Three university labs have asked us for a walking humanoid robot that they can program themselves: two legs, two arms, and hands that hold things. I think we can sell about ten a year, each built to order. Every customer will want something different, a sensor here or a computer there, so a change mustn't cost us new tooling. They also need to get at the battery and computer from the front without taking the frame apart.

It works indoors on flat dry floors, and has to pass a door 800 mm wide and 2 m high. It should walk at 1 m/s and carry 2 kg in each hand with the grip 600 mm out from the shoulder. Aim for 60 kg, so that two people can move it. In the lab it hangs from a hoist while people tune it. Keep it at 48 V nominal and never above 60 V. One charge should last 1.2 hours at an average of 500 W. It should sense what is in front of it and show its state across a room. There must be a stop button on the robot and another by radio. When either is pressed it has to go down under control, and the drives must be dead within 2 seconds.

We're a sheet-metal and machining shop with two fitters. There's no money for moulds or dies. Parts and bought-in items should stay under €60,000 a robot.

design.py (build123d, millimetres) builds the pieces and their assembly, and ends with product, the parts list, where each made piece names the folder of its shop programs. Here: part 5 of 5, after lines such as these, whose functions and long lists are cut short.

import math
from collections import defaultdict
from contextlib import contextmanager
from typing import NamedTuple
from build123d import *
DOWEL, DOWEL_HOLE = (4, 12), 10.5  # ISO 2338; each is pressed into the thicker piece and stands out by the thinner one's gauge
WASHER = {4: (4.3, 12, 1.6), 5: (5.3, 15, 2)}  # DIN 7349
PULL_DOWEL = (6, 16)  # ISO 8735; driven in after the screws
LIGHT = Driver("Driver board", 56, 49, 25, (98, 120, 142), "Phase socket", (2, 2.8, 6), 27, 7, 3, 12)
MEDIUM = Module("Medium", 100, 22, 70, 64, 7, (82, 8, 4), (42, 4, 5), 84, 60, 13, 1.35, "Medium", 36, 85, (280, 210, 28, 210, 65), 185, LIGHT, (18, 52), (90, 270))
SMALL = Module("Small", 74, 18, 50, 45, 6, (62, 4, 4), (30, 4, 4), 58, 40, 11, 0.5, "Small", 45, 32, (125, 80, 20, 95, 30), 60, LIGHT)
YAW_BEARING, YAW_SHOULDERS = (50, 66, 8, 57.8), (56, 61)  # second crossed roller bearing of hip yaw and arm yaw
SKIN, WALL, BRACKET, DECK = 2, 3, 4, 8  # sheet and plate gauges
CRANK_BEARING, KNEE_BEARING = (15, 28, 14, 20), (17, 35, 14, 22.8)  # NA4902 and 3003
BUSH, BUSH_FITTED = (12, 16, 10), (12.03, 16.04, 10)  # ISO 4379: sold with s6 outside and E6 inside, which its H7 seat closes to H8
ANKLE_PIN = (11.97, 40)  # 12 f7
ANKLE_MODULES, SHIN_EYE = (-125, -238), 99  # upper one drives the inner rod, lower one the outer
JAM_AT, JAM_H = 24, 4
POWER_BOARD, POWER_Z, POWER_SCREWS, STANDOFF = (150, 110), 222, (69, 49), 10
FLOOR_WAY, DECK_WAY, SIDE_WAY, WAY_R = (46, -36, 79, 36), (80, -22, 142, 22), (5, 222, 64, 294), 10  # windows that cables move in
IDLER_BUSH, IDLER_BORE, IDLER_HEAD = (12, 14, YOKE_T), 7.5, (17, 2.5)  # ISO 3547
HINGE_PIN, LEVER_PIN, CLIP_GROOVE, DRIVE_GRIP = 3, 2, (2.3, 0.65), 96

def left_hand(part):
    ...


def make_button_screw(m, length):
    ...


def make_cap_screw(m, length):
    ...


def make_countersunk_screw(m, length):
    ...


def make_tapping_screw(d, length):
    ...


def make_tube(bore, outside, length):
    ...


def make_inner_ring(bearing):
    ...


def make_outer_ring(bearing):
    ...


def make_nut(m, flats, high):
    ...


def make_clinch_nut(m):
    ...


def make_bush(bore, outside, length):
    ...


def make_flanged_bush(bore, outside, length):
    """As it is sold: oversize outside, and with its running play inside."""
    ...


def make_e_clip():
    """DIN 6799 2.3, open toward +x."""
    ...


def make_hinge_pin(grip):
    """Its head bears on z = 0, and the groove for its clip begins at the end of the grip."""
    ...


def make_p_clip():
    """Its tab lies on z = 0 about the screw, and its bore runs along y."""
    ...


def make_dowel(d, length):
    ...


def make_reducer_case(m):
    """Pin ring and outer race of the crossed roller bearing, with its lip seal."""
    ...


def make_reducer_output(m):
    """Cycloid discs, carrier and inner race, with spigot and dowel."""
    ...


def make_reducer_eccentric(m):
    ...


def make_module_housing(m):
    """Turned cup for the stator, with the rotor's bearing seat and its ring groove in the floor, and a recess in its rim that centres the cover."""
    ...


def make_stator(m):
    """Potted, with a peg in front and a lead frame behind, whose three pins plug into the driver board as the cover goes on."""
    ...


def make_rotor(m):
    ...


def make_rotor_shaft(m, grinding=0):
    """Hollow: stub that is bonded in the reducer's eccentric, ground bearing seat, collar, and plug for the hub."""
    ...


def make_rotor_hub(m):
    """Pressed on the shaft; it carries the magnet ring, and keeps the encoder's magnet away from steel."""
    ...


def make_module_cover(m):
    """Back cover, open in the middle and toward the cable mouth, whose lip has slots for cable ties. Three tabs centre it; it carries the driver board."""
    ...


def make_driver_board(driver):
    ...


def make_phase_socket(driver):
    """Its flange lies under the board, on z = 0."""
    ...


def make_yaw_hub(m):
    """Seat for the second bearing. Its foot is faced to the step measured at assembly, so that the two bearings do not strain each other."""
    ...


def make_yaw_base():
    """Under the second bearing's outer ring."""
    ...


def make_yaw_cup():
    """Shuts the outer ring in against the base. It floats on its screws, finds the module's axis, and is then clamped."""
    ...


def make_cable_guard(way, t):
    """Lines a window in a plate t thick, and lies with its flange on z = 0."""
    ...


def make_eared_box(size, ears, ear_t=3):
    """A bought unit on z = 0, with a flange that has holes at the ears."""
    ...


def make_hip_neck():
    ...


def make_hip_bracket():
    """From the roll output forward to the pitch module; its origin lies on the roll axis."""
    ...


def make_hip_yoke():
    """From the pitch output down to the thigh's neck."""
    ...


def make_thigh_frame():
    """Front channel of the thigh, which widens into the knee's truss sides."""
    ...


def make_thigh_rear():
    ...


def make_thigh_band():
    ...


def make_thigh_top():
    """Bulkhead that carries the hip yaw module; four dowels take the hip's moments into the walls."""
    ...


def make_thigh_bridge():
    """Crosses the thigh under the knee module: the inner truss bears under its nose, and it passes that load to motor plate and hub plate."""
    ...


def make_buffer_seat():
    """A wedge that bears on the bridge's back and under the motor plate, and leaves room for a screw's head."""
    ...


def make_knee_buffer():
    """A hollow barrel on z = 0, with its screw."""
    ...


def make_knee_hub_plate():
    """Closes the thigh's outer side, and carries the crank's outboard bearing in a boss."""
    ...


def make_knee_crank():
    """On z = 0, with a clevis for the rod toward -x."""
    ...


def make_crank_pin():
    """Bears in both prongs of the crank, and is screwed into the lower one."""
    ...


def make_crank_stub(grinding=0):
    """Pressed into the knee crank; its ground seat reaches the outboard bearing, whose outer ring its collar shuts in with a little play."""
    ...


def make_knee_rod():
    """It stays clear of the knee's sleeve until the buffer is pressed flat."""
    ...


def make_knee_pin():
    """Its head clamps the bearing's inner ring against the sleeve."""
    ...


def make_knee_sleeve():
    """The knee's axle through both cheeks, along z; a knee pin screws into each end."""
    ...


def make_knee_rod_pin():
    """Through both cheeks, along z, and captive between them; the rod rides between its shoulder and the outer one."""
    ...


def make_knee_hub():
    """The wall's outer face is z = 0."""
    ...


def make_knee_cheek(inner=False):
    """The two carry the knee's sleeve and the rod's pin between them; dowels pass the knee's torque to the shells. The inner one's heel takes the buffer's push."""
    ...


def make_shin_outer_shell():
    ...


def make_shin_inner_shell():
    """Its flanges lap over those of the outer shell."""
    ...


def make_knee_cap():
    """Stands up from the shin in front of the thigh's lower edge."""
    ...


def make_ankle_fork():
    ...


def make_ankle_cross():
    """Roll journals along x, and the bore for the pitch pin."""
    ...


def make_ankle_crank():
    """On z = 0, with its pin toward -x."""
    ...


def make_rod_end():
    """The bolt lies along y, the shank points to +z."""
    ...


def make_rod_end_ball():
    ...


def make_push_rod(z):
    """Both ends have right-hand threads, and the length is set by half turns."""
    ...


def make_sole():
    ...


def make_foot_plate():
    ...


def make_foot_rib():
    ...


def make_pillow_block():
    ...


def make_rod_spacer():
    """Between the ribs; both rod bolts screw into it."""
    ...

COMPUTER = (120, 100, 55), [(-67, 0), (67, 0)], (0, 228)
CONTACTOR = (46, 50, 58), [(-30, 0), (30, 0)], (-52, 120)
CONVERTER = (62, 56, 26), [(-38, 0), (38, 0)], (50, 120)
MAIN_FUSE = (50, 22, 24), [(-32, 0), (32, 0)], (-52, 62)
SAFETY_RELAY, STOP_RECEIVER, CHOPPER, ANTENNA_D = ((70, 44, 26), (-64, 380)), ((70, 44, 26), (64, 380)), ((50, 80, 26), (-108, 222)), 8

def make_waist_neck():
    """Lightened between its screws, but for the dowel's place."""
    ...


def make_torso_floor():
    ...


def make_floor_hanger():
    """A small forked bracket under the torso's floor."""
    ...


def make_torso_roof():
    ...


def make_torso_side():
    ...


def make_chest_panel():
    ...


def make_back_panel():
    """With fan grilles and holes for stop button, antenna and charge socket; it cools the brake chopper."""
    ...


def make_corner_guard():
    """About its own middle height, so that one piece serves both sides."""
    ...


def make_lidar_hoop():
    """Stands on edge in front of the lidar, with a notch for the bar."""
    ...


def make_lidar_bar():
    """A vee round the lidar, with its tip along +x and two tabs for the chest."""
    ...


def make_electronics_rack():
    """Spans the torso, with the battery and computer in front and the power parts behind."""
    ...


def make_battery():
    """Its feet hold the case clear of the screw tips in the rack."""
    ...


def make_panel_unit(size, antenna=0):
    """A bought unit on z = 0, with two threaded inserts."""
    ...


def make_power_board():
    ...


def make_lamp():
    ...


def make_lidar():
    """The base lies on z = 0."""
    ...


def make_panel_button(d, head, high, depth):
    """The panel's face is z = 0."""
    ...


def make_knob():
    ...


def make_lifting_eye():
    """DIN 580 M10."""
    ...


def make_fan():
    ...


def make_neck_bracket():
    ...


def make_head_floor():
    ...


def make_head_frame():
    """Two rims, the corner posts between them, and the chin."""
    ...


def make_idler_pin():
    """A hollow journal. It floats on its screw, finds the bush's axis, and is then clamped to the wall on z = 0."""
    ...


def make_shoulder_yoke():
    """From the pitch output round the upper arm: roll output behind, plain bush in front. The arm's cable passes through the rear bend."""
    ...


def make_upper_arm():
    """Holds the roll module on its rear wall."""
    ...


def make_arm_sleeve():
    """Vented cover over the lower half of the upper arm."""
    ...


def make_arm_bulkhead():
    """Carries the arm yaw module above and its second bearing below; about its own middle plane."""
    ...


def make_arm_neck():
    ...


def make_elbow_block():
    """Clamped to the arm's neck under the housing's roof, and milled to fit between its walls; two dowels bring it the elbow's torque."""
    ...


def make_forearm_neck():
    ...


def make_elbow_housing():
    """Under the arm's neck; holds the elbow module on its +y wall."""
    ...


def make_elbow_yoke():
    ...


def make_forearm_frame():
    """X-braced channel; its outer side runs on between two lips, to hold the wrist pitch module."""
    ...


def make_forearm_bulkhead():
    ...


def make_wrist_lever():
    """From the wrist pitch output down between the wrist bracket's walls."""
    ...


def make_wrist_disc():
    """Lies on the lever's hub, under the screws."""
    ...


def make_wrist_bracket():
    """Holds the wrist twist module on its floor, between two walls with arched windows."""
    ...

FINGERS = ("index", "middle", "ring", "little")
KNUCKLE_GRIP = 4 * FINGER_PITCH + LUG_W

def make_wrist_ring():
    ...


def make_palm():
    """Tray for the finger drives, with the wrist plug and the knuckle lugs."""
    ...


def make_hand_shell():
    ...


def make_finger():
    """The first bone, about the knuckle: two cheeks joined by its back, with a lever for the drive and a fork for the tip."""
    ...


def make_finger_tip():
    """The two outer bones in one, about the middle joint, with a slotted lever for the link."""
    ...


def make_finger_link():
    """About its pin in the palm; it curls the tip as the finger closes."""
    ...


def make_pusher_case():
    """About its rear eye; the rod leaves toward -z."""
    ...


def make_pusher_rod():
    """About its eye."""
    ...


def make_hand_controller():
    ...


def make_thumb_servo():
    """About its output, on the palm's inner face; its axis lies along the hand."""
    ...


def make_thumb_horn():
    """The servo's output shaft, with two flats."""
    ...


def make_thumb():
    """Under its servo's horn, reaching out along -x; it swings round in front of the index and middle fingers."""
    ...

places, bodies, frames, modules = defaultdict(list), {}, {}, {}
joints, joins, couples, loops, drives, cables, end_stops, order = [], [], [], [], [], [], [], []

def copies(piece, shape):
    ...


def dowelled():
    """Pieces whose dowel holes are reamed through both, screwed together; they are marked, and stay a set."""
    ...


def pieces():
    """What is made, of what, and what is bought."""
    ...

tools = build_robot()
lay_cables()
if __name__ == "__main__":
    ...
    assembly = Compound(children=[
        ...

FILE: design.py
        *copies("Knee crank", make_knee_crank()),  # Knee crank
        *copies("Crank stub", make_crank_stub()),  # Crank stub
        *copies("Cap screw M5x16", make_cap_screw(5, 16)),  # Cap screw M5x16
        *copies("Thigh bridge", make_thigh_bridge()),  # Thigh bridge
        *copies("Buffer seat", make_buffer_seat()),  # Buffer seat
        *copies("Knee buffer", make_knee_buffer()),  # Knee buffer
        *copies("P-clip", make_p_clip()),  # P-clip
        *copies("Crank pin", make_crank_pin()),  # Crank pin
        *copies("Knee rod pin", make_knee_rod_pin()),  # Knee rod pin
        *copies("Shin inner shell", make_shin_inner_shell()),  # Shin inner shell
        *copies("Medium module housing", make_module_housing(MEDIUM)),  # Medium module housing
        *copies("Medium stator", make_stator(MEDIUM)),  # Medium stator
        *copies("Medium rotor shaft", make_rotor_shaft(MEDIUM)),  # Medium rotor shaft
        *copies("Medium rotor hub", make_rotor_hub(MEDIUM)),  # Medium rotor hub
        *copies("Medium rotor", make_rotor(MEDIUM)),  # Medium rotor
        *copies("Medium reducer case", make_reducer_case(MEDIUM)),  # Medium reducer case
        *copies("Medium reducer output", make_reducer_output(MEDIUM)),  # Medium reducer output
        *copies("Medium reducer eccentric", make_reducer_eccentric(MEDIUM)),  # Medium reducer eccentric
        *copies("Tie screw M3x30", make_cap_screw(3, 30)),  # Tie screw M3x30
        *copies("Medium module cover", make_module_cover(MEDIUM)),  # Medium module cover
        *copies("Driver board", make_driver_board(LIGHT)),  # Driver board
        *copies("Phase socket", make_phase_socket(LIGHT)),  # Phase socket
        *copies("Knee cheek", make_knee_cheek()),  # Knee cheek
        *copies("Inner knee cheek", make_knee_cheek(inner=True)),  # Inner knee cheek
        *copies("Dowel", make_dowel(*DOWEL)),  # Dowel
        *copies("Knee sleeve", make_knee_sleeve()),  # Knee sleeve
        *copies("Button screw M5x12", make_button_screw(5, 12)),  # Button screw M5x12
        *copies("Shin outer shell", make_shin_outer_shell()),  # Shin outer shell
        *copies("Clinch nut M4", make_clinch_nut(4)),  # Clinch nut M4
        *copies("Knee rod", make_knee_rod()),  # Knee rod
        *copies("Bush", make_bush(*BUSH_FITTED)),  # Bush
        *copies("Ankle fork", make_ankle_fork()),  # Ankle fork
        *copies("Ankle cross", make_ankle_cross()),  # Ankle cross
        *copies("Ankle pin", make_dowel(*ANKLE_PIN)),  # Ankle pin
        *copies("Pillow block", make_pillow_block()),  # Pillow block
        *copies("Foot plate", make_foot_plate()),  # Foot plate
        *copies("Foot rib", make_foot_rib()),  # Foot rib
        *copies("Countersunk screw M4x12", make_countersunk_screw(4, 12)),  # Countersunk screw M4x12
        *copies("Sole", make_sole()),  # Sole
        *copies("Rod spacer", make_rod_spacer()),  # Rod spacer
        *copies("Button screw M4x16", make_button_screw(4, 16)),  # Button screw M4x16
        *copies("Ankle crank", make_ankle_crank()),  # Ankle crank
        *copies("Cap screw M5x12", make_cap_screw(5, 12)),  # Cap screw M5x12
        *copies("Long push rod", make_push_rod(ANKLE_MODULES[0])),  # Long push rod
        *copies("Rod end", make_rod_end()),  # Rod end
        *copies("Rod end ball", make_rod_end_ball()),  # Rod end ball
        *copies("Jam nut", make_nut(8, 13, JAM_H)),  # Jam nut
        *copies("Cap screw M8x30", make_cap_screw(8, 30)),  # Cap screw M8x30
        *copies("Cap screw M8x45", make_cap_screw(8, 45)),  # Cap screw M8x45
        *copies("Short push rod", make_push_rod(ANKLE_MODULES[1])),  # Short push rod
        *copies("Knee hub plate", make_knee_hub_plate()),  # Knee hub plate
        *copies("Crank bearing outer ring", make_outer_ring(CRANK_BEARING)),  # Crank bearing outer ring
        *copies("Crank bearing inner ring", make_inner_ring(CRANK_BEARING)),  # Crank bearing inner ring
        *copies("Thigh top", make_thigh_top()),  # Thigh top
        *copies("Thigh frame right", make_thigh_frame()),  # Thigh frame right
        *copies("Thigh rear right", make_thigh_rear()),  # Thigh rear right
        *copies("Thigh band", make_thigh_band()),  # Thigh band
        *copies("Knee cap", make_knee_cap()),  # Knee cap
        *copies("Button screw M5x25", make_button_screw(5, 25)),  # Button screw M5x25
        *copies("Button screw M3x6", make_button_screw(3, 6)),  # Button screw M3x6
        *copies("Knee hub", make_knee_hub()),  # Knee hub
        *copies("Knee bearing outer ring", make_outer_ring(KNEE_BEARING)),  # Knee bearing outer ring
        *copies("Knee bearing inner ring", make_inner_ring(KNEE_BEARING)),  # Knee bearing inner ring
        *copies("Countersunk screw M3x8", make_countersunk_screw(3, 8)),  # Countersunk screw M3x8
        *copies("Knee pin", make_knee_pin()),  # Knee pin
        *copies("Button screw M3x12", make_button_screw(3, 12)),  # Button screw M3x12
        *copies("Hip yaw hub", make_yaw_hub(MEDIUM)),  # Hip yaw hub
        *copies("Yaw bearing base", make_yaw_base()),  # Yaw bearing base
        *copies("Yaw bearing cup", make_yaw_cup()),  # Yaw bearing cup
        *copies("Yaw bearing outer ring", make_outer_ring(YAW_BEARING)),  # Yaw bearing outer ring
        *copies("Yaw bearing inner ring", make_inner_ring(YAW_BEARING)),  # Yaw bearing inner ring
        *copies("Button screw M4x25", make_button_screw(4, 25)),  # Button screw M4x25
        *copies("Hip neck", make_hip_neck()),  # Hip neck
        *copies("Hip yoke", make_hip_yoke()),  # Hip yoke

        *copies("Cap screw M5x40", make_cap_screw(5, 40)),  # Cap screw M5x40
        *copies("Hip bracket left", left_hand(make_hip_bracket())),  # Hip bracket left
        *copies("Thigh frame left", left_hand(make_thigh_frame())),  # Thigh frame left
        *copies("Thigh rear left", left_hand(make_thigh_rear())),  # Thigh rear left
        *copies("Waist neck", make_waist_neck()),  # Waist neck
        *copies("Torso floor", make_torso_floor()),  # Torso floor
        *copies("Floor cable guard", make_cable_guard(FLOOR_WAY, DECK)),  # Floor cable guard
        *copies("Floor hanger", make_floor_hanger()),  # Floor hanger
        *copies("Cap screw M5x60", make_cap_screw(5, 60)),  # Cap screw M5x60
        *copies("Torso side", make_torso_side()),  # Torso side
        *copies("Electronics rack", make_electronics_rack()),  # Electronics rack
        *copies("Standoff", make_tube(3, 4.2, STANDOFF)),  # Standoff
        *copies("Battery", make_battery()),  # Battery
        *copies("Computer", make_eared_box(*COMPUTER[:2])),  # Computer
        *copies("Button screw M4x8", make_button_screw(4, 8)),  # Button screw M4x8
        *copies("Contactor", make_eared_box(*CONTACTOR[:2])),  # Contactor
        *copies("Converter", make_eared_box(*CONVERTER[:2])),  # Converter
        *copies("Main fuse", make_eared_box(*MAIN_FUSE[:2])),  # Main fuse
        *copies("Power board", make_power_board()),  # Power board
        *copies("Cap screw M3x8", make_cap_screw(3, 8)),  # Cap screw M3x8
        *copies("Side cable guard", make_cable_guard(SIDE_WAY, BRACKET)),  # Side cable guard
        *copies("Torso roof", make_torso_roof()),  # Torso roof
        *copies("Neck bracket", make_neck_bracket()),  # Neck bracket
        *copies("Small module housing", make_module_housing(SMALL)),  # Small module housing
        *copies("Small stator", make_stator(SMALL)),  # Small stator
        *copies("Small rotor shaft", make_rotor_shaft(SMALL)),  # Small rotor shaft
        *copies("Small rotor hub", make_rotor_hub(SMALL)),  # Small rotor hub
        *copies("Small rotor", make_rotor(SMALL)),  # Small rotor
        *copies("Small reducer case", make_reducer_case(SMALL)),  # Small reducer case
        *copies("Small reducer output", make_reducer_output(SMALL)),  # Small reducer output
        *copies("Small reducer eccentric", make_reducer_eccentric(SMALL)),  # Small reducer eccentric
        *copies("Small module cover", make_module_cover(SMALL)),  # Small module cover
        *copies("Head floor", make_head_floor()),  # Head floor
        *copies("Head frame", make_head_frame()),  # Head frame
        *copies("Cap screw M4x16", make_cap_screw(4, 16)),  # Cap screw M4x16
        *copies("Lifting eye", make_lifting_eye()),  # Lifting eye
        *copies("Eye nut", make_nut(10, 16, 8.4)),  # Eye nut
        *copies("Chest panel", make_chest_panel()),  # Chest panel
        *copies("Lamp", make_lamp()),  # Lamp
        *copies("Lidar", make_lidar()),  # Lidar
        *copies("Lidar hoop", make_lidar_hoop()),  # Lidar hoop
        *copies("Lidar bar", make_lidar_bar()),  # Lidar bar
        *copies("Power button", make_panel_button(19, 18, 2.5, 30)),  # Power button
        *copies("Power button nut", make_nut(19, 22, 3)),  # Power button nut
        *copies("Back panel", make_back_panel()),  # Back panel
        *copies("Fan", make_fan()),  # Fan
        *copies("Safety relay", make_panel_unit(SAFETY_RELAY[0])),  # Safety relay
        *copies("Stop receiver", make_panel_unit(STOP_RECEIVER[0], 30)),  # Stop receiver
        *copies("Brake chopper", make_panel_unit(CHOPPER[0])),  # Brake chopper
        *copies("Stop button", make_panel_button(22, 40, 26, 40)),  # Stop button
        *copies("Stop button nut", make_nut(22, 27, 3)),  # Stop button nut
        *copies("Charge socket", make_panel_button(16, 16, 6, 14)),  # Charge socket
        *copies("Charge socket nut", make_nut(16, 19, 3)),  # Charge socket nut
        *copies("Knob", make_knob()),  # Knob
        *copies("Corner guard", make_corner_guard()),  # Corner guard
        *copies("Shoulder yoke", make_shoulder_yoke()),  # Shoulder yoke
        *copies("Idler bush", make_flanged_bush(*IDLER_BUSH)),  # Idler bush
        *copies("Hard washer M5", make_tube(*WASHER[5])),  # Hard washer M5
        *copies("Pull dowel", make_dowel(*PULL_DOWEL)),  # Pull dowel
        *copies("Upper arm right", make_upper_arm()),  # Upper arm right
        *copies("Clinch nut M6", make_clinch_nut(6)),  # Clinch nut M6
        *copies("Arm bulkhead", make_arm_bulkhead()),  # Arm bulkhead
        *copies("Countersunk screw M4x16", make_countersunk_screw(4, 16)),  # Countersunk screw M4x16
        *copies("Arm yaw hub", make_yaw_hub(SMALL)),  # Arm yaw hub
        *copies("Arm sleeve right", make_arm_sleeve()),  # Arm sleeve right
        *copies("Button screw M4x12", make_button_screw(4, 12)),  # Button screw M4x12
        *copies("Arm neck", make_arm_neck()),  # Arm neck
        *copies("Elbow housing right", make_elbow_housing()),  # Elbow housing right
        *copies("Elbow block", make_elbow_block()),  # Elbow block
        *copies("Cap screw M4x65", make_cap_screw(4, 65)),  # Cap screw M4x65
        *copies("Forearm frame right", make_forearm_frame()),  # Forearm frame right
        *copies("Forearm bulkhead", make_forearm_bulkhead()),  # Forearm bulkhead
        *copies("Forearm neck", make_forearm_neck()),  # Forearm neck
        *copies("Elbow yoke", make_elbow_yoke()),  # Elbow yoke
        *copies("Hard washer M4", make_tube(*WASHER[4])),  # Hard washer M4
        *copies("Cap screw M4x30", make_cap_screw(4, 30)),  # Cap screw M4x30
        *copies("Wrist bracket", make_wrist_bracket()),  # Wrist bracket
        *copies("Wrist ring", make_wrist_ring()),  # Wrist ring
        *copies("Cap screw M4x12", make_cap_screw(4, 12)),  # Cap screw M4x12
        *copies("Palm right", make_palm()),  # Palm right
        *copies("Thumb servo", make_thumb_servo()),  # Thumb servo
        *copies("Thumb servo output", make_thumb_horn()),  # Thumb servo output
        *copies("Thumb", make_thumb()),  # Thumb
        *copies("Hand controller", make_hand_controller()),  # Hand controller
        *copies("Finger", make_finger()),  # Finger
        *copies("Finger tip", make_finger_tip()),  # Finger tip
        *copies("Finger link", make_finger_link()),  # Finger link
        *copies("Link pin", make_dowel(LEVER_PIN, 12)),  # Link pin
        *copies("Joint pin", make_dowel(HINGE_PIN, 20)),  # Joint pin
        *copies("Finger drive", make_pusher_case()),  # Finger drive
        *copies("Finger drive rod", make_pusher_rod()),  # Finger drive rod
        *copies("Finger pin", make_dowel(LEVER_PIN, 16)),  # Finger pin
        *copies("Knuckle pin", make_hinge_pin(KNUCKLE_GRIP)),  # Knuckle pin
        *copies("Drive pin", make_hinge_pin(DRIVE_GRIP)),  # Drive pin
        *copies("Pin clip", make_e_clip()),  # Pin clip
        *copies("Hand shell", make_hand_shell()),  # Hand shell
        *copies("Tapping screw 2.9x13", make_tapping_screw(2.9, 13)),  # Tapping screw 2.9x13
        *copies("Wrist lever", make_wrist_lever()),  # Wrist lever
        *copies("Wrist disc", make_wrist_disc()),  # Wrist disc
        *copies("Cap screw M4x20", make_cap_screw(4, 20)),  # Cap screw M4x20
        *copies("Idler pin", make_idler_pin()),  # Idler pin
        *copies("Button screw M6x25", make_button_screw(6, 25)),  # Button screw M6x25
        *copies("Upper arm left", left_hand(make_upper_arm())),  # Upper arm left
        *copies("Arm sleeve left", left_hand(make_arm_sleeve())),  # Arm sleeve left
        *copies("Elbow housing left", left_hand(make_elbow_housing())),  # Elbow housing left
        *copies("Forearm frame left", left_hand(make_forearm_frame())),  # Forearm frame left
        *copies("Palm left", left_hand(make_palm())),  # Palm left
    ])

    SWING = {"left hip pitch": 36, "left knee": -8, "left ankle pitch": 5, "right hip pitch": -14, "right knee": -6, "right ankle pitch": 8,
             "left shoulder pitch": -10, "right shoulder pitch": 22, "right elbow": 25, "left shoulder roll": 12, "right shoulder roll": 12}
    PLANT = {"left hip pitch": 22, "left knee": -42, "left ankle pitch": -12, "right knee": 35, "right ankle pitch": -12,
             "left shoulder pitch": 32, "left elbow": -15, "right shoulder pitch": -30, "right elbow": 30, "waist": -8}
    TURN = {"waist": 25, "neck": 35, "left shoulder pitch": 45, "right shoulder pitch": 20, "left shoulder roll": 22, "right shoulder roll": 22, "left elbow": 55, "right elbow": 80,
            "left arm yaw": 20, "right arm yaw": 20, "left hip roll": 6, "right hip roll": 8, "left hip yaw": -12, "right hip yaw": -12, "left ankle roll": -7, "right ankle roll": -8}
    REACH = {"waist": -15, "neck": -25, "left shoulder pitch": 85, "right shoulder pitch": 55, "left elbow": 10, "right elbow": 40, "left forearm twist": 35, "right forearm twist": 35,
             "left wrist pitch": 25, "right wrist pitch": 20, "left wrist twist": -30, "right wrist twist": -30}
    LET_GO = {f"{side} {name} finger": -45 for side in ("left", "right") for name in FINGERS} | {"left thumb": 55, "right thumb": 50}
    PINCH = {"left index finger": -25, "right index finger": -15}

    product = {
        "name": "Bipedal humanoid robot",
        "yearly": 10,
        "pieces": pieces(),
        "bodies": bodies,
        "joins": joins,
        "joints": joints,
        "stops": end_stops,
        "loops": loops,
        "couples": couples,
        "drives": drives,
        "tools": tools,
        "cables": cables,
        "order": order,
        "tolerances": {"together": dowelled()},
        "balances": True,
        "show": [{"move": move, "seconds": seconds} for move, seconds in ((SWING, 1.2), (PLANT, 1.2), (TURN, 1.3), (REACH, 1.3), (LET_GO, 0.6), (PINCH, 0.5))],
        "spec": {"grams": 60000, "volts": 48, "watts": 500, "run_hours": 1.2},
    }
